Hi, I need you to design a low mobile robot that drives under a loaded pallet, lifts it off its stand, carries it across the hall and sets it down on another stand. It's for mid-sized plants that still do this with hand trucks. We expect to build about 60 a year, at a middle price: not a bargain machine, but no showpiece.

The pallets are plastic, 1100 x 1100 x 120 mm, with three runners that lie across the robot's way in. The middle runner is 224 mm wide and the outer two start 374 mm from the pallet's centre. The stands hold the pallet's underside 385 mm above the floor, give or take 10, with 800 mm clear between their sides. The robot has to stay inside the pallet's outline. Payload is 500 kg; pallet and goods together can be 1 m high, with their centre up to 50 mm off the middle. We want 1.5 m/s empty and 1.0 m/s loaded, and an 8-hour shift on one charge. It should charge itself at a dock, and from a hand charger when needed. Aisles are 1.8 m wide. It must turn in them with a pallet on, and the pallet should be able to keep its heading while the robot turns.

Floors are dry, level and indoors, with sills up to 5 mm. People walk there, so it has to stop for them in its direction of travel, and the lowered lift must leave no finger trap (ISO 13854). The load must not come down if the power or any drive part of the lift fails. Keep the robot under 220 kg, because service lifts it with a small hoist. One technician should be able to change the battery without hoisting it.

**Design reasoning**

### What the stand and the pallet fix

The lowest stand holds the pallet at 375 mm and the highest at 395. I set the lowered top at 358 and the raised top at 415, which leaves 17 mm under the lowest pallet and 20 mm over the highest stand, and makes the stroke 57 mm. The robot leaves the stand at 415 and then lowers the pallet to 395 for travel.

The shell is 800 x 700 mm. With safety edges, buttons and the charging socket's cap it measures 842 x 714, so the tightest side has 42 mm in the 800 mm stand.

The deck must reach the outer runners, 374 mm from the centre. A plain 620 mm disc reaches only 310 and would carry the pallet on its middle runner. An 810 mm disc reaches them but doesn't enter an 800 mm stand. So the deck is a 620 mm disc with two wings 300 mm wide, 810 mm over their tips. Its rubber pad gets up to 29 mm under each outer runner. The price is that the deck must be square to the body inside a stand.

### Grip that grows with the load

Two driven wheels on the middle axle turn the robot on the spot, and four casters carry the corners. Loaded, at 1.0 m/s² and with 2% rolling drag, the pull is 660 x 1.0 + 130 = 790 N, or 395 N a tyre. At a friction of 0.5 each tyre needs 790 N on the floor.

Separately sprung wheels would need that force all the time. The empty robot weighs about 160 kg, or 785 N a side, so such springs would take all its weight off the casters. Instead, each drive module sits on a rocker of 12 mm S355 that also carries a caster at the leading end. The pivot lies 170 mm from the axle and 115 mm from the caster. Of a central payload, 4905 x 285 / 455 / 2 = 1536 N reaches each pivot, and 1536 x 115 / 285 = 620 N of that reaches the tyre. I estimate 590 N a tyre empty and 1210 N loaded.

A twisted floor can still unload one pivot. A coil spring therefore presses each rocker's tail down: 4.87 N/mm x 45 mm = 219 N. At 305 mm from the pivot it alone keeps 219 x 305 / 170 = 393 N on a level rocker's tyre.

Each wheel has a 750 W servo and a 20:1 planetary reducer: 2.4 x 20 x 0.9 = 43 N m rated, against 395 x 0.1 = 39.5 N m. At 3000 rpm the 200 mm wheel gives 1.57 m/s.

### Stopping a tall load

The scanner end leads. Under braking the frame tips about the rocker pivots, so these lie far out towards the leading casters. Take a 1 m stack, 50 mm forward, with its centre 825 mm above the pivots. Load and body hold the frame down with 4905 x 0.12 + 1230 x 0.17 = 798 N m, and the tail springs take off 134. Each m/s² of braking asks 431 N m, so it tips at about 1.5 m/s². With the pivots at 100 mm, the same sum gives about 0.6, below the 1.0 m/s² I want for a loaded stop.

A normal stop is a monitored ramp of 1.0 m/s². If the supply fails, the brakes act alone. Brakes of 2.4 N m would give 2 x 2.4 x 20 / 0.1 = 960 N, or 1.45 m/s², and rolling drag can add 0.2, so the tallest load, standing forward, could tip. The motors therefore have brakes of 1.5 N m: 600 N, or 0.91 m/s², and about 1.2 with drag and reducer losses. A rating is only the least a brake gives, so each is measured, and none may pass 1.8 N m, which with drag and losses makes 1.4 m/s². From 1.0 m/s the brakes alone can take 1.0² / (2 x 0.91) = 0.55 m where the ramp takes 0.5, and the scanner's field has to be set for the longer stop, plus the way run before braking starts.

### Lifting in the height that is left

The wheel motors reach 140 mm above the floor, and the lowered platform's underside is at 256. A scissor with 400 mm arms, starting 60 mm high, would need 5.4 / tan 8.6° = 36 kN from its actuator. Three lead screws share the 5.4 kN directly.

They are Tr 26 x 5 on a 420 mm circle. A load centre within 105 mm of the middle keeps all three pressed down, and the brief allows 50. One toothed belt turns them together from a 400 W servo through 15:1. The rating is 6.9 kN and the speed 15 mm/s. The thread's lead angle of 3.9° locks itself while friction stays above 0.065; greased bronze gives about 0.1, so a broken belt or a lost brake doesn't lower a load at rest. If jolts make the screws creep, each needs its own brake. A stripped lead nut would, so a safety nut is pressed on the lower end of each. Its thread has 1 mm more play and carries nothing until the lead nut's has worn or stripped; then the platform sinks by that 1 mm and stays. With the load 50 mm off the middle, one screw takes 1800 x (1 + 2 x 50 / 210) = 2660 N. That is 4.4 MPa on the safety nut's 3.3 turns and 1.9 on the lead nut's 7.4, where handbooks allow steel on bronze about 10. The pulleys leave 59 mm under the lowered platform, so the lead nut reaches only 34 mm below it and the pair takes 51. Three 25 mm posts in bronze bushes take side loads, and polyurethane buffers end the travel.

### Turning the pallet

A sealed slewing ring on the platform carries the deck. Its open middle lets one camera look up at the pallet's code; another reads the floor. A pallet of 500 kg has about 500 x (1.1² + 1.1²) / 12 = 101 kg m². Reaching 20 degrees a second in one second takes 35 N m, and the drive is rated at 240. No cable goes to the deck, so it turns without end.

The deck is 12 mm 6061 aluminium, about 12 kg where steel would be 34. If an outer runner takes a third of the payload, the deck sees 1635 x 216 / (513 x 12² / 6) = 29 MPa at the riser's edge. A 20 mm riser under it keeps the lowered deck 31 mm above the cover and 28.8 above its screws. ISO 13854 asks 25 for a finger; a lift that went 3 mm lower would leave only 0.8 for the tolerances of frame and shell.

### Sixty a year without tooling

No moulds or castings pay at this number. The frame is laser-cut steel, bent and welded: an 8 mm base plate, 6 mm ribs and side rails. Welding pulls it, so the lift table's seats carry 0.5 mm extra and are faced afterwards. Table and platform are ground flat. Hubs, housings and posts are turned from bar. The shell is 2 mm 5052 sheet, rolled and painted. The scanner's hoods, the charging port and the screen's bezel are printed in PA12.

### Power, cables and people

170 W for 8 hours takes 1360 Wh. A 48 V, 30 Ah battery would hold 1440, and ageing would use up the 80 that are left. So the battery has 40 Ah: 1920 Wh, and at 80% capacity still 1536. Caster bridges, rib, platform and obstacle sensor don't let the case grow by a third, so its cells are NMC, which are denser, with protection to suit; the dock's charger and the hand charger are bought for them. The dock's sprung tongue enters a plastic funnel and meets two contacts under its roof. A hand charger has its own socket.

The heavy power cables run over the right wheel and most signals over the left, on sheet bridges that are also the wheel arches. Cables to the arms have free lengths, and those to the platform hang in loops.

A safety laser scanner watches 180 degrees ahead through a slot in the leading end. The other end has a short-range safety sensor and is limited to 0.3 m/s. Both ends have safety edges, and there are three stop buttons.

### Assembly and service

The welded frame takes the drive modules from above, then the casters and floor electronics, the lift on its table, the shelf with the servo drives, the platform and the ring. Wheels go in from below, then the battery from the front, the two shell halves and the deck.

To change the battery, six side screws and one plug free the front shell half, and two more screws free the obstacle sensor's bracket. With its own plugs pulled, the 15 kg battery then slides out. Four M10 threads in the deck take eye bolts.

### Check against the brief

No robot may ship until the sensors for its sides are worked out and fitted, and the tests for people, tall loads, fingers, lead screws and nuts are passed.

- **500 kg payload:** met for the lift's force, 5.4 kN against 6.9 rated; frame and arms to be load-tested.
- **Stand and pallet outline:** met for the robot's own sizes, with 42 mm at the tightest side; the 17 mm under the lowest pallet and 20 mm over the highest stand aren't shown for a loaded pallet, whose sag across the stand and droop off the deck have to be measured.
- **Speeds:** met; the drive allows 1.57 m/s on new tyres, and 1.5 until they wear to 191 mm.
- **Shift:** to be tested; the sum leaves 560 Wh with a new battery and 176 with one at 80% capacity. Its 170 W is an average: loaded travel takes 130 W at the tyres and the electronics about 60, before losses, so the share of loaded travel has to be worked out.
- **Charging:** dock contacts and a hand socket are both there; docking to be tested.
- **Aisle:** met; a turning pallet sweeps 1556 mm, and it can also keep its heading.
- **Sills:** to be tested. Two loaded casters on a 5 mm edge ask about 1.3 kN; the tyres grip with only about 1.2 at a friction of 0.5, so the robot may need a run-up. One at 0.3 m/s brings 660 x 0.3² / 2 = 30 J, and raising even half of robot and load by 5 mm takes 660 x 9.81 / 2 x 0.005 = 16. After a stop at a sill, its program has to back off and take one, which isn't in the model yet.
- **Stopping for people:** missed in turns, because the model has no sensor on the sides; ahead and behind, to be tested on the finished robot. Each side needs a sensor that stops a turn before the pallet's corners reach anybody; its field has to be worked out, and must end short of the aisle's walls, which are 122 mm from the corners.
- **Tall loads:** to be tested; the ramp asks 1.0 m/s² and the strongest brakes allowed make 1.4, against a limit of about 1.5.
- **Finger gap:** to be tested; 28.8 mm by the nominal sizes leaves 3.8 for the tolerances of frame and shell.
- **Load held on failure:** met at rest for power, motor, brake, reducer and belt by the self-locking screws, and to be tested under way with the belt off; met by the sum for a stripped lead nut, 4.4 MPa on its safety nut, whose catch is to be tested. Service has to check the nuts for wear, because a safety nut that has taken over has none behind it. Screws and bearings have no second path: 2660 N is only 8.5 MPa on a 20 mm journal, but the bearings' load and life have still to be worked out.
- **Mass:** 160 kg is the estimate, but a sum of the pieces runs nearer 185. Both are under 220; to be weighed.
- **Battery change:** access is met, with eight screws and no hoist; one person's lift of 15 kg from floor height has to be checked by ISO 11228-1.
- **Price:** not costed; the parts have to be quoted for 60 a year before release.

design.py (build123d, millimetres) builds the pieces and their assembly, and ends with product, the parts list, where each made piece names the folder of its shop programs. Its other words: bodies: what moves as one, the first standing still; joins: how the copies of a body hold; joints: a tree, each at 0 in the pose drawn; stops: copies that meet at the end of a range; couples: gears, screws, belts and cables; rolls: how it runs on the floor; springs: their two ends; cables: drawn only; order: each copy with the way it comes from, and how far; show: about six seconds of the product at work; along: threaded on before the wire is fixed; carries: the load of its use; yearly: how many are made in a year; spec: the ratings, loads, sizes and flows of such a product; drives: what moves each axis; tools: tool points with their payload. Part 1 of 5:

FILE: design.py
"""Low-profile pallet lifting mobile robot: two driven wheels, four casters, a three-screw lift and a turntable.

The screen end (front) faces -y. The robot travels and docks with its scanner end (+y) leading, and only creeps the other way."""

from math import acos, asin, atan2, cos, degrees, hypot, pi, radians, sin, sqrt, tan

from build123d import *


# Shell
HALF_W, HALF_L, TOP_Z, HEM_Z = 350, 400, 310, 26
BOW_R, CORNER_R = 1000, 70
BLEND = 4  # the rolls need a flat between bow and corner
SKIN_T, SEAM = 2, 1
RIM_W, RIM_T, RIM_SCREW_INSET = 18, 5, 12
OPENING_D = 512
RAIL_T, RAIL_TOP, RAIL_RETURN = 5, 66, 14
EDGE_W, EDGE_TOP, EDGE_HALF = 16, 47, 350
BUMPER_SCREWS, BUMPER_SCREW_Z = (-290, -130, 130, 290), 43  # from inside the wall into the rail
EDGE_LEAD_S, EDGE_LEAD_Z, GLOW_LEAD_S, LEAD_D = -95, 43, -215, 5
GLOW_HALF, GLOW_INSET, GLOW_W, GLOW_T = 330, 5, 12, 6
LIGHT_Z, LIGHT_H, LIGHT_FROM, LIGHT_TO = 157, 8, 265, 388
LIGHT_SLOTS = [(-LIGHT_TO, -LIGHT_FROM), (LIGHT_FROM, LIGHT_TO)]
LENS_BACK, LENS_LAP, STRIP_T = 3, 6, 4
SCREEN_Z, BEZEL, BEZEL_PROUD, PICTURE = 204, (122, 100), 5, (96, 55)
SCREEN_CUT, SCREEN_GLASS, SCREEN_PLATE, SCREEN_SCREWS = (110, 84), (103, 63), (124, 92, 2.5), (96, 74)
GAUGE_Z, GAUGE, GAUGE_CUT, GAUGE_WINDOW = 277, (58, 30), (52, 24), (38, 16)
WINDOW_Z, WINDOW, OPENING_R = 87, (66, 40), 2
PORT_Z, PORT = 88, (96, 42)
STOP_Y, STOP_Z, CUP_BORE = -253, 256, 62
CUP_D, CUP_SPIGOT, CUP_DEPTH, CUP_FLOOR = 68, 65, 17, 3
CUP_HOLE = CUP_SPIGOT + 0.4
BUTTON_HOLE, BUTTON_THREAD, FINE_PITCH = 22.3, 22, 1.5  # IEC 60947-5-1 panel hole
STOP_HEAD_D = 30
SWITCH_Y, SWITCH_Z, SOCKET_Y, SWITCH_BEZEL, SWITCH_THREAD = 110, 266, 40, (60, 2), 52  # on the right flank of the rear half
DOOR_Y, DOOR_OPENING, DOOR, DOOR_R, DOOR_SCREW_GAP = -130, (140, 64), (172, 76), 6, 156  # on the right flank of the front half
SHELL_BOX_Y, SHELL_BOX_Z, SHELL_BOX, SHELL_PLUG = -30, 271, (40, 60, 30), ((18, 18, 12), (24, 24, 36))  # inside the left flank
SCAN_Z, SCAN_SLOT_H, HOOD_Y, HOOD_T, HOOD_LIP, HOOD_EYE_D = 184, 20, 336, 2.5, 3, 94
REAR_ROW_Z, BUTTON_S, ANTENNA_S, ANTENNA_THREAD = 262, 70, 170, 12
COVER_FROM, COVER_TO, COVER_TOP = -272, 272, 152
COVER_RAMP = (-150, -20, 90)  # foot, head and radius of the side cover's sweep
COVER_SCREWS = [(-245, 52), (-150, 52), (-60, 92), (60, 52), (60, 136), (250, 52), (250, 136)]
HATCH_D, PIN_HATCH_D, WALL_HOLE = 72, 34, 7
SHELL_FOOT_S, SHELL_FOOT, SHELL_FOOT_SCREW, FORK_PLAY = 175, (36, 30, 6), 22, 1
SHOULDER, SHOULDER_HEAD, SHOULDER_THREAD = (8, 8), (13, 5.5), 11  # ISO 7379 M6

# Frame
BASE_Z, BASE_T, BASE_INSET, RIB_T, RIB_Y, RIB_TOP, RIB_BEND_R = 30, 8, SKIN_T + 2, 6, 215, 136, 8
FLOOR_Z = BASE_Z + BASE_T
SHELL_PLAY, RAIL_LEAD_IN = 0.5, (2, 20)  # a side; depth and angle of the bevel on the side rails' ends
SIDE_RAIL_HALF, SIDE_RAIL_X = 275, HALF_W - SKIN_T - SHELL_PLAY - RIB_T
RAIL_WINDOW, RAIL_WINDOW_Y = (70, 56), 95
FLANGE, MID_FLANGE, FLANGE_W, SKIM = (140, 222), (40, 74), 49, 0.5  # SKIM is milled off all of the table's seats after welding
WEB_X, WEB_FOOT, WEB_SEAT = (145, 219), -105, (-130, -80)
ROCKER_SLOT, ROCKER_SLOT_Z = 22, 58
RIB_NOTCH, RIB_WAY, RIB_WAY_X, RIB_WAY_Z = (80, 92), (70, 30), 92, 64
WELL_FROM, WELL_HALF, FLOOR_HATCH, FLOOR_HATCH_Y = 215, 103, (360, 108), 9
HATCH_COVER, HATCH_COVER_T, HATCH_COVER_GRID, FLOOR_EYE_D = (380, 138), 1.5, (310, 124), 70
CASTER_X, CASTER_Y, CASTER_H, CASTER_WELL_D, CASTER_SCREWS = 220, 285, 95, 136, 64
CASTER_PLATE, CASTER_WHEEL_D, CASTER_TRAIL = (84, 8), 65, 22
BRIDGE_W, BRIDGE_OUT, BRIDGE_TOP = 156, 62, CASTER_H + RIB_T
FOOT_SCREW_X, FOOT_SCREW_GAP, FOOT_X, FOOT_W = 166, 24, 175, 44

# Drive modules
WHEEL_D, WHEEL_W, WHEEL_X, HUB_D, HUB_RIM, HUB_WEB = 200, 50, 280, 170, 7, 10
AXLE_Z = WHEEL_D / 2
WHEEL_PCD, WHEEL_PILOT, WHEEL_RATIO, HUB_LIP = 56, 40, 20, (174, 2)
ARM_X, ARM_T, ARM_RING_D, ARM_BELLY_Z, ARM_TAIL_H = 238, 12, 136, 43, 40
ARM_NECK, ARM_NOSE, CASTER_PAD = (70, 119), (300, 112), 92  # heights in the rib's slot; the end that lies on the caster's pad
ROCKER_X, ARM_WINDOW_AT, ARM_WINDOW_D = ARM_X + ARM_T / 2, (104, -8), 52
REDUCER_PILOT, REDUCER_PCD, REDUCER_FLANGE, REDUCER_BACK, REDUCER_NOSE, REDUCER_SPIGOT = 100, 116, (130, 10), 30, 44, 6
# The pivots lie far out towards the leading casters, because under braking the frame would tip about them
PIVOT_Y, PIVOT_Z, PIN_D, LUG_T, LUG_X, LUG_R, LUG_TOP = 170, 70, 20, 12, (217, 309), 25, 126
ARM_HUB_X, ARM_HUB_L, ARM_HUB_D, ARM_HUB_SEAT = 231.5, 75, 42, 36
ARM_BUSH = (24, 20, 28, 2)  # outside, length, flange, flange thickness
BUSH_PRESS, PIN_END_PLAY, PIN_SHIM = 0.05, 0.3, (20.2, 28, 1)  # DIN 988 shims take up the welded lugs' scatter
PIN_HEAD, CIRCLIP, CIRCLIP_GROOVE = (28, 4), (19, 1.2), 1.3  # DIN 471 groove for a 20 shaft
TAIL_X, TAIL_Y, SEAT_W, SEAT_T, SEAT_HOLE = 282, -135, 56, 8, 24
TAIL_POST_D, TAIL_BUFFER, TAIL_TRAVEL, TAIL_WASHER = 18, (17.5, 36, 15), 15, (10.5, 20, 2)
# A spring on each tail presses the tyre on the floor. A much stronger one would lift the empty robot off its casters
SPRING_WIRE, SPRING_D, SPRING_COILS, SPRING_FREE, SPRING_FITTED, SPRING_PLAY = 4, 50, 5.5, 110, 65, 1
SEAT_AT, SEAT_POCKET = (TAIL_X - ARM_X - ARM_T, 0), (SPRING_D + SPRING_PLAY, 2)
SPRING_CUP_D, SPRING_CUP_BORE, SPRING_CUP_FLOOR, SPRING_CUP_FLANGE = TAIL_BUFFER[1], 32, 6, (52, 4)
SWING = 2.7  # degrees each way: the tyre follows the floor 10 mm above and below the casters' plane
BIG_MOTOR = dict(size=80, pilot=70, pcd=90, shaft=19, key=6, reach=35, length=150, screw=6)
SMALL_MOTOR = dict(size=60, pilot=50, pcd=70, shaft=14, key=5, reach=28, length=140, screw=5)
MOTOR_FLANGE_T, SET_SCREW_AT = 8, 12

# Lift
STROKE, OVERRUN, LEAD, LIFT_RATIO = 57, 3, 5, 15
LIFT_UP = 20  # what is left of the stroke above carrying height
LIFT_DOWN = LIFT_UP - STROKE
GROUND = 0.2  # table and platform are ground flat by this much on each face
TABLE_Z, TABLE_T, TABLE_HALF_W, TABLE_WAIST = 154, 10 - 2 * GROUND, 233, (205, 58)
TABLE_TOP = TABLE_Z + TABLE_T
TABLE_SCREWS = [(sx * x, sy * 184) for sy in (-1, 1) for sx in (-1, 1) for x in (160, 204)] + [(sx * 50, 184) for sx in (-1, 1)]
TABLE_WINDOWS = [(-78, -72, 84, 76), (78, -72, 84, 76), (-36, -166, 174, 44), (-92, 10, 96, 48), (120, 70, 130, 100), (-20, 95, 90, 70)]
# ISO 2904 Tr 26 x 5: its lead angle of 3.9 degrees locks itself, so the load stays up without belt or brake
SCREW_R, SCREW_ANGLES, SCREW_D, JOURNAL_D, SCREW_TOP = 210, (90, 210, 330), 26, 20, 314
NUT_D, NUT_L, NUT_PILOT, NUT_FLANGE, NUT_FLATS, NUT_PCD = 40, 34, 3, (62, 10), 48, 51
SAFETY_NUT_L, SAFETY_SEAT = 22, (34, 5)  # the lead nut's lower end is turned down to this seat
BEARING_D, BEARING_W = 47, 14  # ISO 15 size 7204
HOUSING_D, HOUSING_FLANGE, HOUSING_PCD, HOUSING_BELOW, HOUSING_MOUTH = 60, (88, 6), 73, 30, 40
BEARING_TOP = TABLE_TOP + HOUSING_FLANGE[1] - 2
BEARING_CAP_T, LOCK_NUT, LOCK_SPACER = 6, (32, 9), (20.2, 28, 7)  # the spacer brings the nut's locking screw out of the housing
LOCK_NUT_Z = -2 * BEARING_W - LOCK_SPACER[2]
BEARING_CAP_Z = TABLE_TOP + HOUSING_FLANGE[1] + 0.3  # the cap bears on the rings, not on the housing
TEETH_5M, PULLEY_D, PULLEY_Z, PULLEY_W, BELT_W, BELT_T = 40, 62.5, 178, 19, 15, 2.1
DRIVE_ANGLE, DRIVE_R, IDLER_R, IDLER_SPREAD, IDLER_D = 150, 200, 165, 55, 40  # 1420 round the belt's pitch line
STUD_D, STUD_FOOT, STUD_FLATS, STUD_FLAT_H, STUD_THROW = 17, 26, 22, 8, 2.5
GUIDES = [(100, -175), (100, 182), (-100, 182)]  # all outside the slewing ring's teeth, where a key reaches their screws
STOP_DISC, BUFFER = (36, 6), (24.5, 34)
POST_D, POST_THREAD, GUIDE_D, GUIDE_FLANGE, GUIDE_PCD = 25, 22, 44, (72, 8), 58
POST_PLAY, POST_SEAT, POST_FLATS = 0.1, 3, (22, 18)
GUIDE_BUSH = (32, 30, 39, 3)  # outside, length, flange, flange thickness
PLATFORM_Z, PLATFORM_T, PLATFORM_D, PLATFORM_BORE, RING_SEAT = 293, 12 - 2 * GROUND, 500, 250, 2 - 2 * GROUND
PLATFORM_TOP = PLATFORM_Z + PLATFORM_T
PLATFORM_WINDOWS = [(-12, 8), (138, 192), (230, 278)]
GUIDE_L = PLATFORM_Z + LIFT_DOWN - OVERRUN - GUIDE_BUSH[3] - TABLE_Z
POST_Z = TABLE_Z - GUIDE_BUSH[3] - OVERRUN - LIFT_UP
POST_L = PLATFORM_Z + POST_SEAT - POST_Z
SKIRT_D, SKIRT_T, SKIRT_H, SKIRT_DROP, SKIRT_SCREWS, SKIRT_THREAD = PLATFORM_D + 0.8, 1.5, 88, 7, 6, 10
ANGLE_FLANGE, ANGLE_PILOT, ANGLE_PCD, ANGLE_DROP, ANGLE_REACH = (78, 8), 44, 64, 42, 56
OUTPUT_D, OUTPUT_COLLAR, OUTPUT_SHOULDER, OUTPUT_END, OUTPUT_THREAD, OUTPUT_WASHER = 25, 32, 19, 50.5, 25, (11, 34, 3)
OUTPUT_KEY, OUTPUT_KEY_Z, KEY_SINK, KEYWAY = (8, 7, 28), 35, 4, (8, 3.3)  # DIN 6885
SENSOR_X, SENSOR_L, SENSOR_GAP, SENSOR_BRACKET, SENSOR_FOOT_SCREWS = 28, 40, 1, (32, 114, 42, 4), (23, 35)
SENSOR_Z = [POST_Z - STOP_DISC[1] / 2 + travel for travel in (LIFT_DOWN, LIFT_UP)]  # each faces a stop disc's rim at one end of the stroke

# Turntable
MODULE, RING_TEETH, PINION_TEETH, PINION_W, BACKLASH, TURN_RATIO = 3, 120, 20, 32, 0.15, 40
PINION_ANGLE, PINION_R = 30, MODULE * (RING_TEETH + PINION_TEETH) / 2
RING_Z, RING_H, RACE_H, RING_BORE, RACE_D, RING_NECK_D = PLATFORM_TOP - RING_SEAT, 55, 40, 262, 306, 346
RING_INNER_PCD, RING_OUTER_PCD, RING_SCREWS, RING_RISE = 282, 327, 12, 10
RING_SEAT_D, HOME_R, HOME_ANGLE, HOME_POCKET = RACE_D + 0.1, 165, 190, (14, 5)
# Lowered, the deck stays 31 mm over the top cover and 28.8 over its screws: ISO 13854 asks 25 for a finger
RISER_D, RISER_H = 348, 20
DECK_Z, DECK_T, DECK_D, WING_W, WING_R, PAD_T = RING_Z + RING_H + RISER_H, 12, 620, 300, 40, 5
PAD_INSET, PAD_BORE, PAD_HOLE, HOIST_PCD = 2, 120, 24, 540
DECK_EYE_D, PANE_D, PANE_SEAT, PANE_T = 90, 110, 111, 3

# Electrics
TRAY_T, TRAY_X, TRAY_Y, TRAY_CORNER = 6, (-42, 110), (-65, 60), 45
TRAY_TOP, EAR_T = BRIDGE_TOP + TRAY_T, 3
DRIVES_AT, DRIVE_EARS = [(side * x, 282) for side in (-1, 1) for x in (252, 294)], 108
CONTACTORS_AT, CONTACTOR_EARS, JUNCTION_AT, JUNCTION_EARS = [(72, -42), (72, 8), (0, 0)], 48, (0, -53), 68
FUSE_HOLDER, FUSE_EARS, FUSES_Y, FUSE_ROWS = (66, 28, 28), 78, -110, 32
BLADE_HOLDER, BLADE_EARS, BLADE_Y = (30, 14, 28), 40, -176
PANEL_X, PANEL_T, PANEL_Y, PANEL_Z = 292, 3, (-205, -62), (232, 300)
PANEL_FOOT, PANEL_FOOT_Y, PANEL_FOOT_SCREWS = (26, 100), -115, (18, 70)  # reach and length; the screws' distance from the face, and their gap
SAFETY_AT, SAFETY_EARS, RESISTOR_AT, RESISTOR_EARS = (0, -3), 104, (0, 50), 40
SOCKETS = {"J1": (25, 30), "J7": (25, 15), "J8": (25, 0), "J9": (25, -15), "J6": (25, -30), "J2": (-25, 26), "J4": (-25, 9), "J3": (-25, -8), "J5": (-25, -25)}
BOARD_AT, BOARD, BOARD_HOLES, STANDOFF_H = (73, -14), (64, 94, 1.6), (56, 86), 10
CONVERTERS_AT, CONVERTER_EARS = [(-105, -112), (105, -112)], 108
COMPUTER_AT, COMPUTER, COMPUTER_EARS = (0, 305), (200, 100, 48), 212
# On each end of the computer, as place on the face, socket and plug body: RJ45 and 9-pole D-sub; and an SMA stud
NETWORK_PORT, CAN_PORT, AERIAL_PORT = ((-17, 36), (12, 8, 14), (14, 12, 32)), ((-8.5, 17), (17, 8, 6), (32, 15, 40)), ((30, 36), 8, 16)
CAMERA_EARS, IMU_AT, PALLET_SENSOR_AT, IMU_EARS = 38, (0, -72), (0, -33), 42
SCANNER_Y, SCANNER_SCREWS, SCANNER_PLANE, BUS_Y, BUS_EARS = 344, (70, 60), 50, 277, 152
SHELF_T, SHELF_HALF, SHELF_BAY, SHELF_Y = 6, 335, 225, (220, 260, 345, 384)
PILLAR_L, PILLAR_STUD, PILLARS_AT = 90, 12, [(side * x, y) for x, y in ((130, 321), (130, 272), (326, 232)) for side in (-1, 1)]
RANGER, RANGER_SCREWS, RANGER_BRACKET = (76, 28, 46), (56, 30), (120, 74, 26, 2)
WIRING_DUCT = (240, 30, 15, 1.5)
BATTERY, BATTERY_Y, BATTERY_TRAY_T, BATTERY_LIP, BATTERY_STOP_H, STRAP_T = (260, 135, 190), -287.5, 3, 24, 16, 2
BATTERY_PAD, BATTERY_PAD_GAP, PAD_SQUEEZE = (40, 40, 5), 200, 1.5
BATTERY_BUFFER, BATTERY_BUFFER_GAP, BATTERY_BUFFER_Z, BATTERY_GRIP, BATTERY_WINDOW = (20, 20, 12), 90, 54, (110, 44, 22), (220, 80)
BATTERY_TRAY, BATTERY_TRAY_BACK, BATTERY_STOP_W, STRAP_HALF, DUCT_LIP_L = (268, 117), BATTERY[1] / 2 + BATTERY_TRAY_T, 225, 133, 340
DUCT_X, DUCT_W, DUCT_Z, DUCT_T, DUCT_LIP, DUCT_FOOT_Z, DUCT_SCREW_Z, DUCT_SCREW_GAP = 288, 92, 216, 2, 10, 111, 121, 22
DUCT_FOOT_W, DUCT_HEM_Z = 46, 132
BLOCK, BLOCK_GAP, BLOCK_POCKET, BLOCK_EARS, BLOCK_WALL = (80, 30, 75), 4, 26, 100, 8
NOSE, NOSE_PROUD, NOSE_L, MOUTH, THROAT, FUNNEL_L = (94, 40), 2, 12, (86, 34), (72, 25), 10
CONTACT, CONTACT_GAP, CONTACT_SCREWS, LIMITER = (28, 20, 8), 36, 14, (5.3, 8)
CONTACT_PROUD, CONTACT_RAMP = 1, (2, 30)  # below the throat's roof; height and angle of the bevel
CLIP, LEAD_CLIP, HARNESS_CLIP = (14, 15, 4), (3.2, 15, 4), (22, 18, 6)  # bore, reach and screw
CLIP_W, CLIP_X, CLIP_Y, PLATFORM_CLIPS_AT = 12, 104, 150, [(238, 30), (-238, -30)]
TIE_Y, TIE_W, TIE_T, TIE_H, GROMMET_WALL = 190, 4.8, 1.3, 8, 2

# Load
PALLET, PALLET_H, PALLET_CELL, PALLET_RIB = 1100, 120, (36, 54), 8
PALLET_DECK, PALLET_RUNNER = 26, 16
PALLET_Z = DECK_Z + DECK_T + PAD_T
DRUM_D, DRUM_H, DRUMS_AT = 344, 470, [(-204, 0), (220, 30)]

# Screws: ISO 261 pitches and ISO 273 clearance holes
PITCH = {3: 0.5, 4: 0.7, 5: 0.8, 6: 1, 8: 1.25, 10: 1.5}
CLEAR = {3: 3.4, 4: 4.5, 5: 5.5, 6: 6.6, 8: 9, 10: 11}
CORE = {3: 2.5, 4: 3.3, 5: 4.2, 6: 5, 8: 6.8, 10: 8.5}
SUNK = 2.24  # ISO 10642 head, in diameters
SEAT_CHAMFER, SENSOR_HOLE, CLINCH_HOLE, PLUG_GRIP = 0.5, 8.5, 5.4, 0.04
EDGE_BREAK, DECK_CHAMFER = 0.3, 0.5  # on the cut edges that a hand meets: shell, covers, rails, base plate and arms, and the deck

UP, DOWN = (Align.CENTER, Align.CENTER, Align.MIN), (Align.CENTER, Align.CENTER, Align.MAX)
SIDES, FLIP, REAR = (-1, 1), Rot(180, 0, 0), Rot(0, 0, 180)
CORNERS = [(-1, -1), (1, -1), (-1, 1), (1, 1)]

# Stations along the skin, from the middle of an end: end of bow, of blend, of corner, and the seam
BOW = asin((HALF_W - CORNER_R) / hypot(BOW_R - CORNER_R, BLEND)) - atan2(BLEND, BOW_R - CORNER_R)
SIDE_HALF = HALF_L - BOW_R + (BOW_R - CORNER_R) * cos(BOW) - BLEND * sin(BOW)
S_BOW = BOW_R * BOW
S_BLEND = S_BOW + BLEND
S_CORNER = S_BLEND + CORNER_R * (pi / 2 - BOW)
S_MIDDLE = S_CORNER + SIDE_HALF
S_SEAM, S_RAIL, S_POST = S_MIDDLE - SEAM / 2, S_CORNER + RAIL_RETURN, S_BOW + BLEND / 2
S_SCAN = 335  # the slot ends just behind the scanner's 180 degree field
TOP_SCREWS = [side * s for side in SIDES for s in (170, S_CORNER + 20, S_MIDDLE - 30)]  # none lies under the deck


def polar(r, angle):
    return r * cos(radians(angle)), r * sin(radians(angle))


def circle_of(d, count, start=0):
    """Points evenly spaced on a bolt circle."""
    return [polar(d / 2, start + k * 360 / count) for k in range(count)]


def grid(dx, dy):
    return [(sx * dx / 2, sy * dy / 2) for sx, sy in CORNERS]


def pair(at, dx=0, dy=0):
    return [(at[0] + side * dx / 2, at[1] + side * dy / 2) for side in SIDES]


def about(centres, points):
    return [(cx + x, cy + y) for cx, cy in centres for x, y in points]


def skin(s, inset=0):
    """Point and heading of the front half's plan at station s, inset from the outer skin."""
    run = abs(s)
    if run <= S_BLEND:
        turn, flat = min(run, S_BOW) / BOW_R, max(run - S_BOW, 0)
        x = (BOW_R - inset) * sin(turn) + flat * cos(turn)
        y = BOW_R - HALF_L - (BOW_R - inset) * cos(turn) + flat * sin(turn)
    else:
        turn = BOW + (min(run, S_CORNER) - S_BLEND) / CORNER_R
        x = HALF_W - CORNER_R + (CORNER_R - inset) * sin(turn)
        y = -SIDE_HALF - (CORNER_R - inset) * cos(turn) + max(run - S_CORNER, 0)
    return (x, y, turn) if s >= 0 else (-x, y, -turn)


def on_skin(s, z, inset=0):
    """A place on the skin: x along it, y up, z outward."""
    x, y, turn = skin(s, inset)
    return Plane((x, y, z), (cos(turn), sin(turn), 0), (sin(turn), -cos(turn), 0)).location


def skin_line(start, end, inset):
    """The skin's lines and arcs between two stations."""
    joints = sorted(side * s for side in SIDES for s in (S_BOW, S_BLEND, S_CORNER))
    stops = [start, *(s for s in joints if start < s < end), end]
    with BuildLine() as line:
        for a, b in zip(stops, stops[1:]):
            points = [skin(s, inset)[:2] for s in sorted((a, (a + b) / 2, b), key=abs if a * b > 0 else None)]
            if abs(skin(a)[2] - skin(b)[2]) > 1e-9:
                ThreePointArc(*points)
            else:
                Line(points[0], points[2])
    return line.edges()


def band(start, end, outer, inner):
    """A strip of the plan between two stations and two insets."""
    edges = [*skin_line(start, end, outer), *skin_line(start, end, inner)]
    with BuildSketch() as sketch:
        with BuildLine():
            add(edges)
            for s in (start, end):
                Line(skin(s, outer)[:2], skin(s, inner)[:2])
        make_face()
    return sketch.sketch


def half_plan(inset, end=S_MIDDLE):
    edges = skin_line(-end, end, inset)
    with BuildSketch() as sketch:
        with BuildLine():
            add(edges)
            Line(skin(-end, inset)[:2], skin(end, inset)[:2])
        make_face()
    return sketch.sketch


def profile(*points):
    """Half section of a round piece, as (diameter, z) corners."""
    with BuildSketch(Plane.XZ) as sketch:
        with BuildLine():
            Polyline(*[(d / 2, z) for d, z in points], close=True)
        make_face()
    return sketch.sketch


def folded(path, thickness, radius):
    """Section of a bent sheet, from the corners of its mid-line."""
    points = [Vector(p) for p in path]
    ways = [(b - a).normalized() for a, b in zip(points, points[1:])]
    lefts = [Vector(-way.Y, way.X) for way in ways]
    mitres = [lefts[0], *(a + b for a, b in zip(lefts, lefts[1:])), lefts[-1]]
    faces = {side: [p + m * side * thickness / 2 for p, m in zip(points, mitres)] for side in SIDES}
    with BuildSketch() as sketch:
        with BuildLine():
            Polyline(*faces[-1], *reversed(faces[1]), close=True)
        make_face()
        for k, (a, b) in enumerate(zip(ways, ways[1:]), 1):
            inside = 1 if a.cross(b).Z > 0 else -1
            fillet(sketch.vertices().sort_by_distance(faces[inside][k])[0], radius)
            fillet(sketch.vertices().sort_by_distance(faces[-inside][k])[0], radius + thickness)
    return sketch.sketch


def blind_tap(d, depth):
    """A blind tapped hole below z = 0: thread, run-out and the drill's point."""
    drilled = depth + 3 * PITCH[d]
    with BuildPart() as hole:
        revolve(profile((0, 1), (d, 1), (d, -depth), (CORE[d], -depth), (CORE[d], -drilled), (0, -drilled - 0.3 * CORE[d])), Axis.Z)
    return hole.part


def rims(part, d, *heights):
    """The round edges of one diameter at these heights."""
    rounds = part.edges().filter_by(GeomType.CIRCLE)
    return [e for e in rounds if abs(2 * e.radius - d) < 1e-3 and any(abs(e.arc_center.Z - z) < 1e-3 for z in heights)]


def end_edges(part):
    """The edges of the lowest and the highest face."""
    levels = part.edges().group_by(Axis.Z)
    return levels[0] + levels[-1]


def gear_outline(teeth):
    """Involute teeth, 20 degrees, one of them on +x."""
    pitch_r = MODULE * teeth / 2
    base_r, tip_r, root_r = pitch_r * cos(radians(20)), pitch_r + MODULE, pitch_r - 1.25 * MODULE
    roll = lambda r: tan(acos(base_r / r)) - acos(base_r / r)
    half = lambda r: degrees((pi * MODULE / 2 - BACKLASH) / (2 * pitch_r) + roll(pitch_r) - roll(max(r, base_r)))
    foot_r, step = max(base_r, pitch_r - MODULE), 360 / teeth
    flank = [foot_r + (tip_r - foot_r) * share for share in (0, 0.15, 0.4, 0.7, 1)]
    with BuildLine() as tooth:
        for side in SIDES:
            points = [polar(r, side * half(r)) for r in flank]
            Spline(*points) if teeth < 50 else ThreePointArc(*points[::2])
            Line(points[0], polar(root_r, side * half(foot_r)))
        CenterArc((0, 0), tip_r, -half(tip_r), 2 * half(tip_r))
        Line(polar(root_r, half(foot_r)), polar(root_r, step - half(foot_r)))
    edges = tooth.edges()
    return Face(Wire([edge.rotate(Axis.Z, k * step) for k in range(teeth) for edge in edges]))


SCREWS_AT = [polar(SCREW_R, angle) for angle in SCREW_ANGLES]
DRIVE_AT, PINION_AT, HOME_AT = polar(DRIVE_R, DRIVE_ANGLE), polar(PINION_R, PINION_ANGLE), polar(HOME_R, HOME_ANGLE)
IDLERS_AT = about([polar(IDLER_R, DRIVE_ANGLE)], [polar(IDLER_SPREAD, DRIVE_ANGLE + side * 90) for side in SIDES])
STUD_SCREWS_AT = about(IDLERS_AT, [polar(STUD_THROW, DRIVE_ANGLE - 90)])
HOUSING_SCREWS_AT = about(SCREWS_AT, circle_of(HOUSING_PCD, 4, 45))
GUIDE_SCREWS_AT = about(GUIDES, circle_of(GUIDE_PCD, 3, 90))
NUT_SCREWS_AT = [p for at, angle in zip(SCREWS_AT, SCREW_ANGLES) for p in about([at], circle_of(NUT_PCD, 4, angle + 45))]
ANGLE_SCREWS = circle_of(ANGLE_PCD, 4, 45)
TABLE_TOP_SCREWS = pair((0, 0), dx=CAMERA_EARS) + pair(IMU_AT, dx=IMU_EARS) + pair(PALLET_SENSOR_AT, dx=IMU_EARS)
TABLE_UNDER_SCREWS = pair((0, 0), dy=CAMERA_EARS)
TABLE_UNIT_SCREWS = TABLE_TOP_SCREWS + TABLE_UNDER_SCREWS
TAIL_POSTS_AT, HOIST_AT = pair((0, TAIL_Y), dx=2 * TAIL_X), circle_of(HOIST_PCD, 4, 45)
CASTERS_AT = pair((0, -CASTER_Y), dx=2 * CASTER_X) + pair((0, CASTER_Y), dx=2 * ROCKER_X)
SHELL_FOOT_SCREWS = [(way * x, way * y) for way in (1, -1) for x, y, _ in (skin(side * SHELL_FOOT_S, SHELL_FOOT_SCREW) for side in SIDES)]
CLIPS_AT = pair((0, CLIP_Y), dx=2 * (CLIP_X - CLIP[1]))
FLOOR_UNIT_SCREWS = [p for at in CONVERTERS_AT for p in pair(at, dy=CONVERTER_EARS)] + pair(COMPUTER_AT, dx=COMPUTER_EARS) + CLIPS_AT
HATCH_SCREWS = about([(0, FLOOR_HATCH_Y)], grid(*HATCH_COVER_GRID))
GLOW_LEAD = skin(GLOW_LEAD_S, GLOW_INSET + GLOW_W / 2)[:2]
GLOW_LEADS = [GLOW_LEAD, (-GLOW_LEAD[0], -GLOW_LEAD[1])]
BRACKET_AT = (GUIDES[0][0] - SENSOR_X, GUIDES[0][1])
BRACKET_SCREWS = [(BRACKET_AT[0] - x, BRACKET_AT[1]) for x in SENSOR_FOOT_SCREWS]
BLOCK_Y = HALF_L - BLOCK_GAP
BLOCK_SCREWS, CONTACTS_AT = pair((0, BLOCK_Y - BLOCK[1] / 2), dx=BLOCK_EARS), pair((0, BLOCK_Y - BLOCK[1] / 2), dx=CONTACT_GAP)
CONTACT_SCREWS_AT, BLOCK_TOP = about(CONTACTS_AT, pair((0, 0), dx=CONTACT_SCREWS)), FLOOR_Z + BLOCK[2]
RANGER_Y, RANGER_FOOT_SCREWS = RANGER[1] - BLOCK_Y, [(x, -y) for x, y in BLOCK_SCREWS]
BASE_THREADS = {6: PILLARS_AT + SHELL_FOOT_SCREWS, 5: BRACKET_SCREWS + BLOCK_SCREWS + RANGER_FOOT_SCREWS, 4: FLOOR_UNIT_SCREWS + HATCH_SCREWS}
DRIVE_SCREWS, BUS_SCREWS = [p for at in DRIVES_AT for p in pair(at, dy=DRIVE_EARS)], pair((0, BUS_Y), dx=BUS_EARS)
POWER_TRAY_SCREWS = [p for at in CONTACTORS_AT for p in pair(at, dx=CONTACTOR_EARS)] + pair(JUNCTION_AT, dx=JUNCTION_EARS) + pair(RESISTOR_AT, dx=RESISTOR_EARS)
CONTROL_TRAY_SCREWS, STANDOFFS_AT = pair(SAFETY_AT, dy=SAFETY_EARS), about([BOARD_AT], grid(*BOARD_HOLES))
FUSES_AT, BLADE_AT = pair((FUSES_Y, SWITCH_Z), dy=FUSE_ROWS), (BLADE_Y, SWITCH_Z)
FUSE_SCREWS = [p for at in FUSES_AT for p in pair(at, dx=FUSE_EARS)] + pair(BLADE_AT, dx=BLADE_EARS)
PANEL_SCREWS, DOOR_SCREWS = pair((PANEL_X - PANEL_FOOT_SCREWS[0], PANEL_FOOT_Y), dy=PANEL_FOOT_SCREWS[1]), pair((DOOR_Y, SWITCH_Z), dx=DOOR_SCREW_GAP)
PANEL_NUTS = about([(-DUCT_X, 0)], PANEL_SCREWS)
DUCT_SCREWS_X = [side * DUCT_X + way * DUCT_SCREW_GAP / 2 for side in SIDES for way in SIDES]
FOOT_SCREWS = grid(2 * FOOT_SCREW_X, FOOT_SCREW_GAP)
SHELF_Z = SCAN_Z - SCANNER_PLANE
BATTERY_TOP = FLOOR_Z + BATTERY_TRAY_T + BATTERY[2]
STRAP_H = BATTERY_TOP + BATTERY_PAD[2] - PAD_SQUEEZE + STRAP_T - BRIDGE_TOP
SCREEN_BACK = BOW_R - sqrt((BOW_R - SKIN_T) ** 2 - (SCREEN_PLATE[0] / 2) ** 2)
HUB_FACE = ARM_X + REDUCER_NOSE - (WHEEL_X - WHEEL_W / 2)
WHEEL_PULL = HUB_FACE + REDUCER_SPIGOT + 1  # so far a wheel is drawn outward before it drops through its well
PIN_GRIP = LUG_X[1] + LUG_T - LUG_X[0] + PIN_SHIM[2] + PIN_END_PLAY
PIN_L = PIN_GRIP + 5
STUD_FOOT_H = PULLEY_Z - 1 - TABLE_TOP
LIMIT_PROUD, HOME_PROUD = SENSOR_X - STOP_DISC[0] / 2 - SENSOR_GAP, RING_RISE - RING_SEAT - SENSOR_GAP

# The seat on each arm's tail travels between two buffers; the upper one lies inside the spring
SPRING_Z = AXLE_Z + SEAT_T / 2 - SEAT_POCKET[1]
BUMP_Z, DROOP_Z = SPRING_Z + TAIL_TRAVEL, AXLE_Z - SEAT_T / 2 - TAIL_TRAVEL
TAIL_POST_TOP, SPRING_TOP = BUMP_Z + TAIL_BUFFER[2], SPRING_Z + SPRING_FITTED
SPRING_CUP_H = SPRING_TOP + SPRING_CUP_FLANGE[1] - TAIL_POST_TOP


# ---------------------------------------------------------------- frame


def make_base_plate():
    """With the robot hoisted or on stands, the wheels come out through its two wells, and the wheel motors through the hatch between them."""
    with BuildPart() as plate:
        half = half_plan(BASE_INSET)
        with BuildSketch():
            add(half)
            add(half, rotation=180)
            with Locations(*CASTERS_AT):
                Circle(CASTER_WELL_D / 2, mode=Mode.SUBTRACT)
            with Locations(*pair((0, 0), dx=2 * HALF_W)):
                RectangleRounded(2 * (HALF_W - WELL_FROM), 2 * WELL_HALF, 12, mode=Mode.SUBTRACT)
            with Locations((0, BATTERY_Y)):
                RectangleRounded(*BATTERY_WINDOW, 15, mode=Mode.SUBTRACT)
            with Locations(COMPUTER_AT):
                RectangleRounded(170, 80, 15, mode=Mode.SUBTRACT)
            with Locations((0, FLOOR_HATCH_Y)):
                RectangleRounded(*FLOOR_HATCH, 15, mode=Mode.SUBTRACT)
        extrude(amount=BASE_T)
        for d, points in (*BASE_THREADS.items(), (LEAD_D, GLOW_LEADS), (CLEAR[10], TAIL_POSTS_AT)):
            with Locations(*points):
                Hole(d / 2)
    return plate.part


def make_hatch_cover():
    """The floor camera looks through its eye."""
    with BuildPart() as cover:
        with BuildSketch():
            with Locations((0, FLOOR_HATCH_Y)):
                RectangleRounded(*HATCH_COVER, 15)
            Circle(FLOOR_EYE_D / 2, mode=Mode.SUBTRACT)
        extrude(amount=HATCH_COVER_T)
        with Locations(*HATCH_SCREWS):
            Hole(CLEAR[4] / 2)
    return cover.part


def rib_flanges(end):
    """From and to of the flanges on the front rib (-1) or the rear one (1), which also has a pair beside the lift's rear screw."""
    return [span for a, b in [FLANGE] + [MID_FLANGE] * (end > 0) for span in ((a, b), (-b, -a))]


def rib_screws(end):
    return [(x, abs(y) - RIB_Y) for x, y in TABLE_SCREWS if y * end > 0]


def make_rib(end):
    """Its outer face is y = 0, and its flanges carry the lift table."""
    top, web_h = TABLE_Z - FLOOR_Z, RIB_TOP - FLOOR_Z
    with BuildPart() as rib:
        with BuildSketch(Plane.XZ):
            Rectangle(2 * SIDE_RAIL_X, web_h, align=(Align.CENTER, Align.MIN))
            with Locations((0, web_h)):
                RectangleRounded(RIB_NOTCH[0], 2 * (RIB_TOP - RIB_NOTCH[1]), 12, mode=Mode.SUBTRACT)
            with Locations(*pair((0, RIB_WAY_Z - FLOOR_Z), dx=2 * RIB_WAY_X)):
                SlotOverall(*RIB_WAY, mode=Mode.SUBTRACT)
            if end > 0:
                with Locations(*pair((0, web_h), dx=2 * ROCKER_X)):
                    RectangleRounded(ROCKER_SLOT, 2 * (RIB_TOP - ROCKER_SLOT_Z), 5, mode=Mode.SUBTRACT)
        extrude(amount=RIB_T)
        middle = top + SKIM - RIB_T / 2
        flange = folded([(-RIB_T / 2, web_h), (-RIB_T / 2, middle), (-FLANGE_W, middle)], RIB_T, RIB_BEND_R)
        for start, stop in rib_flanges(end):
            extrude(Plane.YZ.offset(start) * flange, stop - start, dir=(1, 0, 0))
        split(bisect_by=Plane.XY.offset(top), keep=Keep.BOTTOM)
        with Locations(*[(x, y, top) for x, y in rib_screws(end)]):
            Hole(6 / 2, RIB_T)
        with Locations(Plane.XZ), Locations(*[(x, DUCT_SCREW_Z - FLOOR_Z) for x in DUCT_SCREWS_X]):
            Hole(5 / 2, RIB_T)
    return rib.part


def make_cross_rib():
    return make_rib(-1)


def make_rear_rib():
    """The suspension arms reach through its two slots."""
    return make_rib(1)


def make_table_web():
    """One stands on each side of the lift's two front screws and props the table there. Its x runs along the robot."""
    rib, (start, end), top = RIB_T - RIB_Y, WEB_SEAT, TABLE_Z - FLOOR_Z
    low = RIB_TOP - RIB_T - FLOOR_Z
    with BuildPart() as web:
        with BuildSketch(Plane.XZ):
            with BuildLine():
                Polyline((rib, 0), (WEB_FOOT, 0), (end, low), (end, top), (start, top), (start - 20, low), (rib, low), close=True)
            make_face()
            with Locations(((rib + WEB_FOOT) / 2 + 4, low / 2)):
                Circle(25, mode=Mode.SUBTRACT)
        extrude(amount=RIB_T)
    return web.part


def make_side_rail():
    """Drawn flat: x runs along the robot, y is the height above the floor. Its bevelled ends lead the shell halves on."""
    with BuildPart() as rail:
        with BuildSketch() as outline:
            with Locations((0, FLOOR_Z)):
                Rectangle(2 * SIDE_RAIL_HALF, TABLE_Z - FLOOR_Z, align=(Align.CENTER, Align.MIN))
            fillet(outline.vertices().group_by(Axis.Y)[-1], 8)
            with Locations((0, AXLE_Z)):
                Circle(HATCH_D / 2, mode=Mode.SUBTRACT)
            with Locations((PIVOT_Y, PIVOT_Z)):
                Circle(PIN_HATCH_D / 2, mode=Mode.SUBTRACT)
            with Locations((TAIL_Y, AXLE_Z)):
                RectangleRounded(100, 56, 15, mode=Mode.SUBTRACT)
            with Locations((RAIL_WINDOW_Y, AXLE_Z)):
                RectangleRounded(*RAIL_WINDOW, 15, mode=Mode.SUBTRACT)
        extrude(amount=RIB_T)
        depth, angle = RAIL_LEAD_IN
        end, run = SIDE_RAIL_HALF, depth / tan(radians(angle))
        with BuildSketch(Plane.XZ):
            Polygon((-end, depth), (run - end, 0), (end - run, 0), (end, depth), (end, RIB_T - depth), (end - run, RIB_T), (run - end, RIB_T), (-end, RIB_T - depth), align=None)
        extrude(amount=-TABLE_Z, mode=Mode.INTERSECT)
        with Locations(*COVER_SCREWS):
            Hole(5 / 2)
    return rail.part


def make_caster_bridge():
    x, top = (BRIDGE_W - RIB_T) / 2, BRIDGE_TOP - FLOOR_Z - RIB_T / 2
    with BuildPart() as bridge:
        section = folded([(-x, 0), (-x, top), (x, top), (x, 0)], RIB_T, RIB_BEND_R)
        extrude(Plane.XZ.offset(CASTER_Y - RIB_Y) * section, CASTER_Y - RIB_Y + BRIDGE_OUT, dir=(0, 1, 0))
        with Locations(*grid(CASTER_SCREWS, CASTER_SCREWS)):
            Hole(CLEAR[8] / 2)
        with Locations(*grid(2 * (CASTER_X - FOOT_SCREW_X), FOOT_SCREW_GAP)):
            Hole(5 / 2)
    return bridge.part


def make_pivot_lug():
    """It stands on the base plate and against the rear rib."""
    rib, foot = RIB_Y - RIB_T - PIVOT_Y, FLOOR_Z - PIVOT_Z
    with BuildPart() as lug:
        with BuildSketch():
            with BuildLine():
                crown = CenterArc((0, 0), LUG_R, 115, 65)
                Polyline(crown @ 1, (-LUG_R, foot), (rib, foot), (rib, LUG_TOP - PIVOT_Z), (rib - LUG_T, LUG_TOP - PIVOT_Z), crown @ 0)
            make_face()
        extrude(amount=LUG_T)
        Hole(PIN_D / 2)
    return lug.part


def make_battery_tray():
    """Open at the front: the battery slides in between its lips, under the strap, as far as the stop at its back."""
    t = BATTERY_TRAY_T
    x, y = (BATTERY_TRAY[0] - t) / 2, BATTERY_TRAY_BACK - t / 2
    with BuildPart() as tray:
        section = folded([(-x, BATTERY_LIP), (-x, t / 2), (x, t / 2), (x, BATTERY_LIP)], t, t)
        extrude(Plane.XZ * section, BATTERY_TRAY[1] / 2, both=True)
        extrude(Plane.YZ * folded([(y, BATTERY_STOP_H), (y, t / 2), (0, t / 2)], t, t), BATTERY_STOP_W / 2, both=True)
        with BuildSketch():
            RectangleRounded(*BATTERY_WINDOW, 15)
        extrude(amount=t, mode=Mode.SUBTRACT)
    return tray.part


# ---------------------------------------------------------------- casters


def make_caster_plate():
    size, t = CASTER_PLATE
    with BuildPart() as plate:
        with BuildSketch():
            RectangleRounded(size, size, 8)
            with Locations(*grid(CASTER_SCREWS, CASTER_SCREWS)):
                Circle(8 / 2, mode=Mode.SUBTRACT)
        extrude(amount=-t)
        revolve(profile((40, -t), (72, -t), (72, -18), (30, -18), (30, -14), (40, -14)), Axis.Z)
    return plate.part

def make_caster_fork():
    axle = CASTER_WHEEL_D / 2 - CASTER_H
    with BuildPart() as fork:
        revolve(profile((0, -9), (39.8, -9), (39.8, -13.95), (29.9, -13.95), (29.9, -18.05), (70, -18.05), (70, -26), (0, -26)), Axis.Z)
        with BuildSketch(Plane.YZ):
            with BuildLine():
                nose = CenterArc((-CASTER_TRAIL, axle), 15, 180, 140)
                Polyline(nose @ 1, (30, -26), (-32, -26), nose @ 0)
            make_face()
            with Locations((-CASTER_TRAIL, axle)):
                Circle(6.02, mode=Mode.SUBTRACT)
        extrude(amount=7, both=True)
    return fork.part


def make_caster_wheels():
    d = CASTER_WHEEL_D
    with BuildPart() as wheels:
        revolve(profile((0, 0), (12, 0), (12, 7.2), (24, 7.2), (24, 9), (d, 9), (d, 31), (48, 31), (44, 28), (20, 28), (20, 31), (0, 31)), Axis.Z)
        fillet(rims(wheels, d, 9, 31), 3)
        mirror(about=Plane.XY)
    return wheels.part


# ---------------------------------------------------------------- drive modules


def make_suspension_arm():
    """A rocker with the drive wheel's axle as its origin: pivot and caster lie on +x, the tail that takes the spring and limits the swing on -x. It serves either side."""
    ring, tail, step = ARM_RING_D / 2, TAIL_Y - SEAT_W / 2, CASTER_Y - CASTER_PAD / 2
    (low, high), (nose, nose_top), pad_top = ARM_NECK, ARM_NOSE, CASTER_H + ARM_T
    beam = [(PIVOT_Y + 15, ARM_BELLY_Z), (RIB_Y, low), (step, CASTER_H - CASTER_PLATE[1]), (step, pad_top), (nose, pad_top), (nose, nose_top), (step, high), (RIB_Y - 20, high)]
    with BuildPart() as arm:
        with BuildSketch():
            with BuildLine():
                top, bottom = CenterArc((0, 0), ring, 76, 32), CenterArc((0, 0), ring, 252, 34)
                FilletPolyline(top @ 1, (tail, ARM_TAIL_H / 2), (tail, -ARM_TAIL_H / 2), bottom @ 0, radius=8)
                Polyline(bottom @ 1, (ring, ARM_BELLY_Z - AXLE_Z), *[(x, z - AXLE_Z) for x, z in beam], top @ 0)
            make_face()
        extrude(amount=ARM_T)
        Hole(REDUCER_PILOT / 2)
        with Locations((PIVOT_Y, PIVOT_Z - AXLE_Z)):
            Hole(ARM_HUB_SEAT / 2)
        with Locations(ARM_WINDOW_AT):
            Hole(ARM_WINDOW_D / 2)
        chamfer(rims(arm, REDUCER_PILOT, 0, ARM_T) + rims(arm, ARM_HUB_SEAT, 0, ARM_T), SEAT_CHAMFER)
        with Locations(*circle_of(REDUCER_PCD, 6)):
            Hole(6 / 2)
    return arm.part


def make_caster_pad():
    """Welded under the arm's nose."""
    with BuildPart() as pad:
        with BuildSketch():
            RectangleRounded(CASTER_PAD, CASTER_PAD, 10)
        extrude(amount=ARM_T)
        with Locations(*grid(CASTER_SCREWS, CASTER_SCREWS)):
            Hole(CLEAR[8] / 2)
    return pad.part


def make_arm_hub():
    shoulder, seat = ARM_X + ARM_T - ARM_HUB_X, ARM_HUB_SEAT - 0.05
    with BuildPart() as hub:
        Cylinder(seat / 2, shoulder, align=UP)
        with Locations((0, 0, shoulder)):
            Cylinder(ARM_HUB_D / 2, ARM_HUB_L - shoulder, align=UP)
        Hole(ARM_BUSH[0] / 2)
        chamfer(rims(hub, seat, 0) + rims(hub, ARM_HUB_D, ARM_HUB_L) + rims(hub, ARM_BUSH[0], 0, ARM_HUB_L), 0.6)
    return hub.part


def make_tail_seat():
    """Its edge x = 0 is welded to the arm's tail. The spring stands in its pocket."""
    with BuildPart() as seat:
        with BuildSketch():
            Rectangle(SEAT_AT[0], SEAT_W, align=(Align.MIN, Align.CENTER))
            with Locations(SEAT_AT):
                Circle(SEAT_W / 2)
        extrude(amount=SEAT_T)
        with Locations((*SEAT_AT, SEAT_T)):
            CounterBoreHole(SEAT_HOLE / 2, SEAT_POCKET[0] / 2, SEAT_POCKET[1])
        chamfer(rims(seat, SEAT_POCKET[0], SEAT_T), SEAT_CHAMFER)
    return seat.part


def make_arm_pin():
    d, groove, end = PIN_D - 0.05, CIRCLIP_GROOVE, PIN_L
    with BuildPart() as pin:
        Cylinder(PIN_HEAD[0] / 2, PIN_HEAD[1], align=DOWN)
        Cylinder(d / 2, end, align=UP)
        chamfer(rims(pin, d, end) + rims(pin, PIN_HEAD[0], -PIN_HEAD[1]), 1)
        revolve(profile((CIRCLIP[0], PIN_GRIP), (PIN_D, PIN_GRIP), (PIN_D, PIN_GRIP + groove), (CIRCLIP[0], PIN_GRIP + groove)), Axis.Z, mode=Mode.SUBTRACT)
    return pin.part


def make_tail_post():
    """One screw from below clamps it and the spring cup to the base plate. Its foot carries the lower buffer."""
    foot, top = DROOP_Z - TAIL_BUFFER[2] - FLOOR_Z, TAIL_POST_TOP - FLOOR_Z
    with BuildPart() as post:
        Cylinder(TAIL_BUFFER[1] / 2, foot, align=UP)
        Cylinder(TAIL_POST_D / 2, top, align=UP)
        Hole(CLEAR[10] / 2)
        chamfer(rims(post, TAIL_POST_D, top) + rims(post, TAIL_BUFFER[1], 0), 0.6)
    return post.part


def make_tail_spring():
    """A compression spring with closed and ground ends, at its fitted length."""
    with BuildPart() as spring:
        Cylinder(SPRING_D / 2, SPRING_FITTED, align=UP)
        Hole(SPRING_D / 2 - SPRING_WIRE)
    return spring.part


def make_spring_cup():
    """It hangs in the spring by its flange and backs the upper buffer. The nut inside it starts on the tail screw while the spring is slack,
    and draws the cup down until it stands on the post."""
    (flange, flange_t), spigot, top = SPRING_CUP_FLANGE, SPRING_D - 2 * SPRING_WIRE - SPRING_PLAY, SPRING_CUP_H
    with BuildPart() as cup:
        Cylinder(SPRING_CUP_D / 2, top, align=UP)
        with Locations((0, 0, top)):
            Cylinder(flange / 2, flange_t, align=DOWN)
            Cylinder(spigot / 2, flange_t + SPRING_WIRE, align=DOWN)
            CounterBoreHole(CLEAR[10] / 2, SPRING_CUP_BORE / 2, top - SPRING_CUP_FLOOR)
        chamfer(rims(cup, SPRING_CUP_D, 0) + rims(cup, spigot, top - flange_t - SPRING_WIRE), 1)
        chamfer(rims(cup, flange, top) + rims(cup, SPRING_CUP_BORE, top), SEAT_CHAMFER)
    return cup.part


def make_wheel_hub():
    """Open towards the reducer, which reaches in as far as the web. The tyre's band is bonded on against the lip."""
    bore, web_top, d, (lip, lip_t) = HUB_D - 2 * HUB_RIM, HUB_FACE + HUB_WEB, HUB_D - 0.2, HUB_LIP
    top = WHEEL_W + lip_t
    with BuildPart() as hub:
        rim = [(bore, 0), (d, 0), (d, WHEEL_W), (lip, WHEEL_W), (lip, top), (bore, top)]
        revolve(profile((WHEEL_PILOT, HUB_FACE), (bore, HUB_FACE), *rim, (bore, web_top), (WHEEL_PILOT, web_top)), Axis.Z)
        chamfer(rims(hub, d, 0) + rims(hub, bore, 0, top) + rims(hub, WHEEL_PILOT, HUB_FACE), 1)
        chamfer(rims(hub, lip, top), 0.5)
        with Locations(*circle_of(WHEEL_PCD, 6)):
            Hole(CLEAR[8] / 2)
    return hub.part


def make_tyre():
    with BuildPart() as tyre:
        Cylinder(WHEEL_D / 2, WHEEL_W, align=UP)
        fillet(tyre.edges().filter_by(GeomType.CIRCLE), 5)
        Hole(HUB_D / 2)
        chamfer(rims(tyre, HUB_D, 0, WHEEL_W), 0.8)
    return tyre.part


def make_motor(size, pilot, pcd, shaft, length, screw, **_):
    """Servo motor with brake and encoder housings and a terminal box on +x. The shaft points to +z."""
    with BuildPart() as motor:
        with BuildSketch():
            RectangleRounded(size, size, 5)
            with Locations(*circle_of(pcd, 4, 45)):
                Circle(CLEAR[screw] / 2, mode=Mode.SUBTRACT)
        extrude(amount=-MOTOR_FLANGE_T)
        Cylinder(pilot / 2 - 0.01, 3, align=UP)
        for start, end, narrower in ((MOTOR_FLANGE_T, 0.55 * length, 2), (0.55 * length, 0.8 * length, 0), (0.8 * length, length, 4)):
            with BuildSketch(Plane.XY.offset(-start)):
                Rectangle(size - narrower, size - narrower)
                with Locations(*grid(size, size)):
                    RectangleRounded(31, 31, 6, mode=Mode.SUBTRACT)
            extrude(amount=start - end)
        with Locations((size / 2 + 6, 0, 22 - length)):
            Box(24, 26, 34)
        revolve(profile((0, 3), (shaft + 0.04, 3), (shaft + 0.04, -14), (0.6 * size + 1, -14), (0.6 * size + 1, -76), (shaft + 0.04, -76), (shaft + 0.04, -length + 14), (0, -length + 14)), Axis.Z, mode=Mode.SUBTRACT)
    return motor.part


def make_rotor(size, shaft, key, reach, length, **_):
    with BuildPart() as rotor:
        revolve(profile((0, reach), (shaft, reach), (shaft, -14.1), (0.6 * size, -14.1), (0.6 * size, -75.9), (shaft, -75.9), (shaft, -length + 15), (0, -length + 15)), Axis.Z)
        chamfer(rims(rotor, shaft, reach), 1)
        with Locations((0, 0, 7)):
            Box(shaft / 2 + 0.4 * key, key, reach - 10, align=(Align.MIN, Align.CENTER, Align.MIN))  # sold with its key
    return rotor.part


def make_wheel_reducer():
    """Its flange bears on z = 0; the motor sits behind, the output flange in front."""
    motor, nose = BIG_MOTOR, REDUCER_NOSE - 6
    with BuildPart() as case:
        with BuildSketch(Plane.XY.offset(-REDUCER_BACK)):
            RectangleRounded(motor["size"], motor["size"], 5)
        extrude(amount=REDUCER_BACK - REDUCER_FLANGE[1])
        Cylinder(REDUCER_FLANGE[0] / 2, REDUCER_FLANGE[1], align=DOWN)
        Cylinder(REDUCER_PILOT / 2 - 0.015, nose, align=UP)
        chamfer(case.edges().group_by(Axis.Z)[-1], 1)
        back = -REDUCER_BACK
        revolve(profile((0, back), (motor["pilot"], back), (motor["pilot"], back + 4), (32.04, back + 4), (32.04, 12), (86.04, 12), (86.04, 30), (76.04, 30), (76.04, nose), (0, nose)), Axis.Z, mode=Mode.SUBTRACT)
        with Locations(*circle_of(REDUCER_PCD, 6)):
            Hole(CLEAR[6] / 2)
        with Locations(*[(x, y, back) for x, y in circle_of(motor["pcd"], 4, 45)]):
            Hole(motor["screw"] / 2, 15)
        with Locations(Pos(0, 0, back) * set_screw(0)):
            Hole(3, motor["size"])
    return case.part


def set_screw(shaft):
    """The top of the set screw that holds a reducer's input hub on its motor's shaft."""
    return Plane.XZ.offset(shaft / 2 + 4).location * Pos(0, SET_SCREW_AT)


def make_reducer_input(outside, tip, shaft, key, reach, **_):
    """The keyed input hub of a reducer; its z = 0 is the motor's flange."""
    with BuildPart() as hub:
        revolve(profile((shaft, 5), (outside, 5), (outside, tip), (0, tip), (0, reach + 1), (shaft, reach + 1)), Axis.Z)
        Box(shaft / 2 + 0.45 * key, key, reach, align=(Align.MIN, Align.CENTER, Align.MIN), mode=Mode.SUBTRACT)
        with Locations(set_screw(shaft)):
            Hole(4 / 2, 5)
    return hub.part


def make_wheel_reducer_output():
    pilot, tip = WHEEL_PILOT - 0.03, REDUCER_NOSE + REDUCER_SPIGOT
    with BuildPart() as carrier:
        revolve(profile((0, 12.05), (86, 12.05), (86, 29.95), (76, 29.95), (76, REDUCER_NOSE), (pilot, REDUCER_NOSE), (pilot, tip), (0, tip)), Axis.Z)
        with Locations(*[(x, y, REDUCER_NOSE) for x, y in circle_of(WHEEL_PCD, 6)]):
            Hole(8 / 2, 18)
    return carrier.part


def make_bush(bore, outside, length, flange, flange_t):
    """Flanged plain bush; its flange stands on z = 0."""
    with BuildPart() as bush:
        Cylinder(flange / 2, flange_t, align=UP)
        Cylinder((outside + BUSH_PRESS) / 2, length - flange_t, align=DOWN)
        Hole(bore / 2)
        chamfer(bush.edges().group_by(Axis.Z)[0], 0.5)
    return bush.part


def make_circlip():
    with BuildPart() as clip:
        with BuildSketch():
            with Locations((-0.8, 0)):
                Circle(12.2)
            with Locations((12.5, 3), (12.5, -3)):
                Circle(2.4)
            Circle(CIRCLIP[0] / 2, mode=Mode.SUBTRACT)
            Rectangle(30, 1.6, align=(Align.MIN, Align.CENTER), mode=Mode.SUBTRACT)
        extrude(amount=CIRCLIP[1])
    return clip.part


# ---------------------------------------------------------------- lift


def make_lift_table():
    with BuildPart() as table:
        with BuildSketch() as outline:
            Rectangle(2 * TABLE_HALF_W, 2 * RIB_Y)
            with Locations(SCREWS_AT[0]):
                Circle(HOUSING_FLANGE[0] / 2 + 2)
            with Locations(*GUIDES[1:]):
                Circle(GUIDE_FLANGE[0] / 2 + 4)
            with Locations(*pair((0, 0), dx=2 * TABLE_HALF_W)):
                RectangleRounded(2 * (TABLE_HALF_W - TABLE_WAIST[0]), 2 * TABLE_WAIST[1], 12, mode=Mode.SUBTRACT)
            fillet([v for v in outline.vertices() if abs(v.X) > TABLE_HALF_W - 1], 6)
            for x, y, width, length in TABLE_WINDOWS:
                with Locations((x, y)):
                    RectangleRounded(width, length, 15, mode=Mode.SUBTRACT)
        extrude(amount=TABLE_T)
        for d, points in ((HOUSING_D, SCREWS_AT), (GUIDE_D, GUIDES), (ANGLE_PILOT, [DRIVE_AT])):
            with Locations(*points):
                Hole(d / 2)
        chamfer(rims(table, HOUSING_D, TABLE_T) + rims(table, GUIDE_D, TABLE_T), SEAT_CHAMFER)
        for d, points in ((CLEAR[6], TABLE_SCREWS + about([DRIVE_AT], ANGLE_SCREWS)), (6, GUIDE_SCREWS_AT + STUD_SCREWS_AT), (5, HOUSING_SCREWS_AT), (3, TABLE_UNIT_SCREWS)):
            with Locations(*points):
                Hole(d / 2)
    return table.part


def make_screw_housing():
    (flange, top), d = HOUSING_FLANGE, HOUSING_D - 0.04
    shoulder = BEARING_TOP - TABLE_TOP - 2 * BEARING_W
    with BuildPart() as housing:
        revolve(profile((HOUSING_MOUTH, -HOUSING_BELOW), (d, -HOUSING_BELOW), (d, 0), (flange, 0), (flange, top), (BEARING_D, top), (BEARING_D, shoulder), (HOUSING_MOUTH, shoulder)), Axis.Z)
        chamfer(rims(housing, d, -HOUSING_BELOW) + rims(housing, BEARING_D, top), 0.8)
        with Locations(*circle_of(HOUSING_PCD, 4, 45)):
            Hole(CLEAR[5] / 2)
    return housing.part


def make_bearing_cap():
    spigot = BEARING_D - 0.1
    with BuildPart() as cap:
        Cylinder(HOUSING_FLANGE[0] / 2, BEARING_CAP_T, align=UP)
        Cylinder(spigot / 2, BEARING_CAP_Z - BEARING_TOP, align=DOWN)
        chamfer(cap.edges().group_by(Axis.Z)[0], 0.4)
        Hole(HOUSING_MOUTH / 2)
        with Locations(*[(x, y, BEARING_CAP_T) for x, y in circle_of(HOUSING_PCD, 4, 45)]):
            CounterSinkHole(CLEAR[5] / 2, SUNK * 5 / 2, counter_sink_angle=90)
    return cap.part
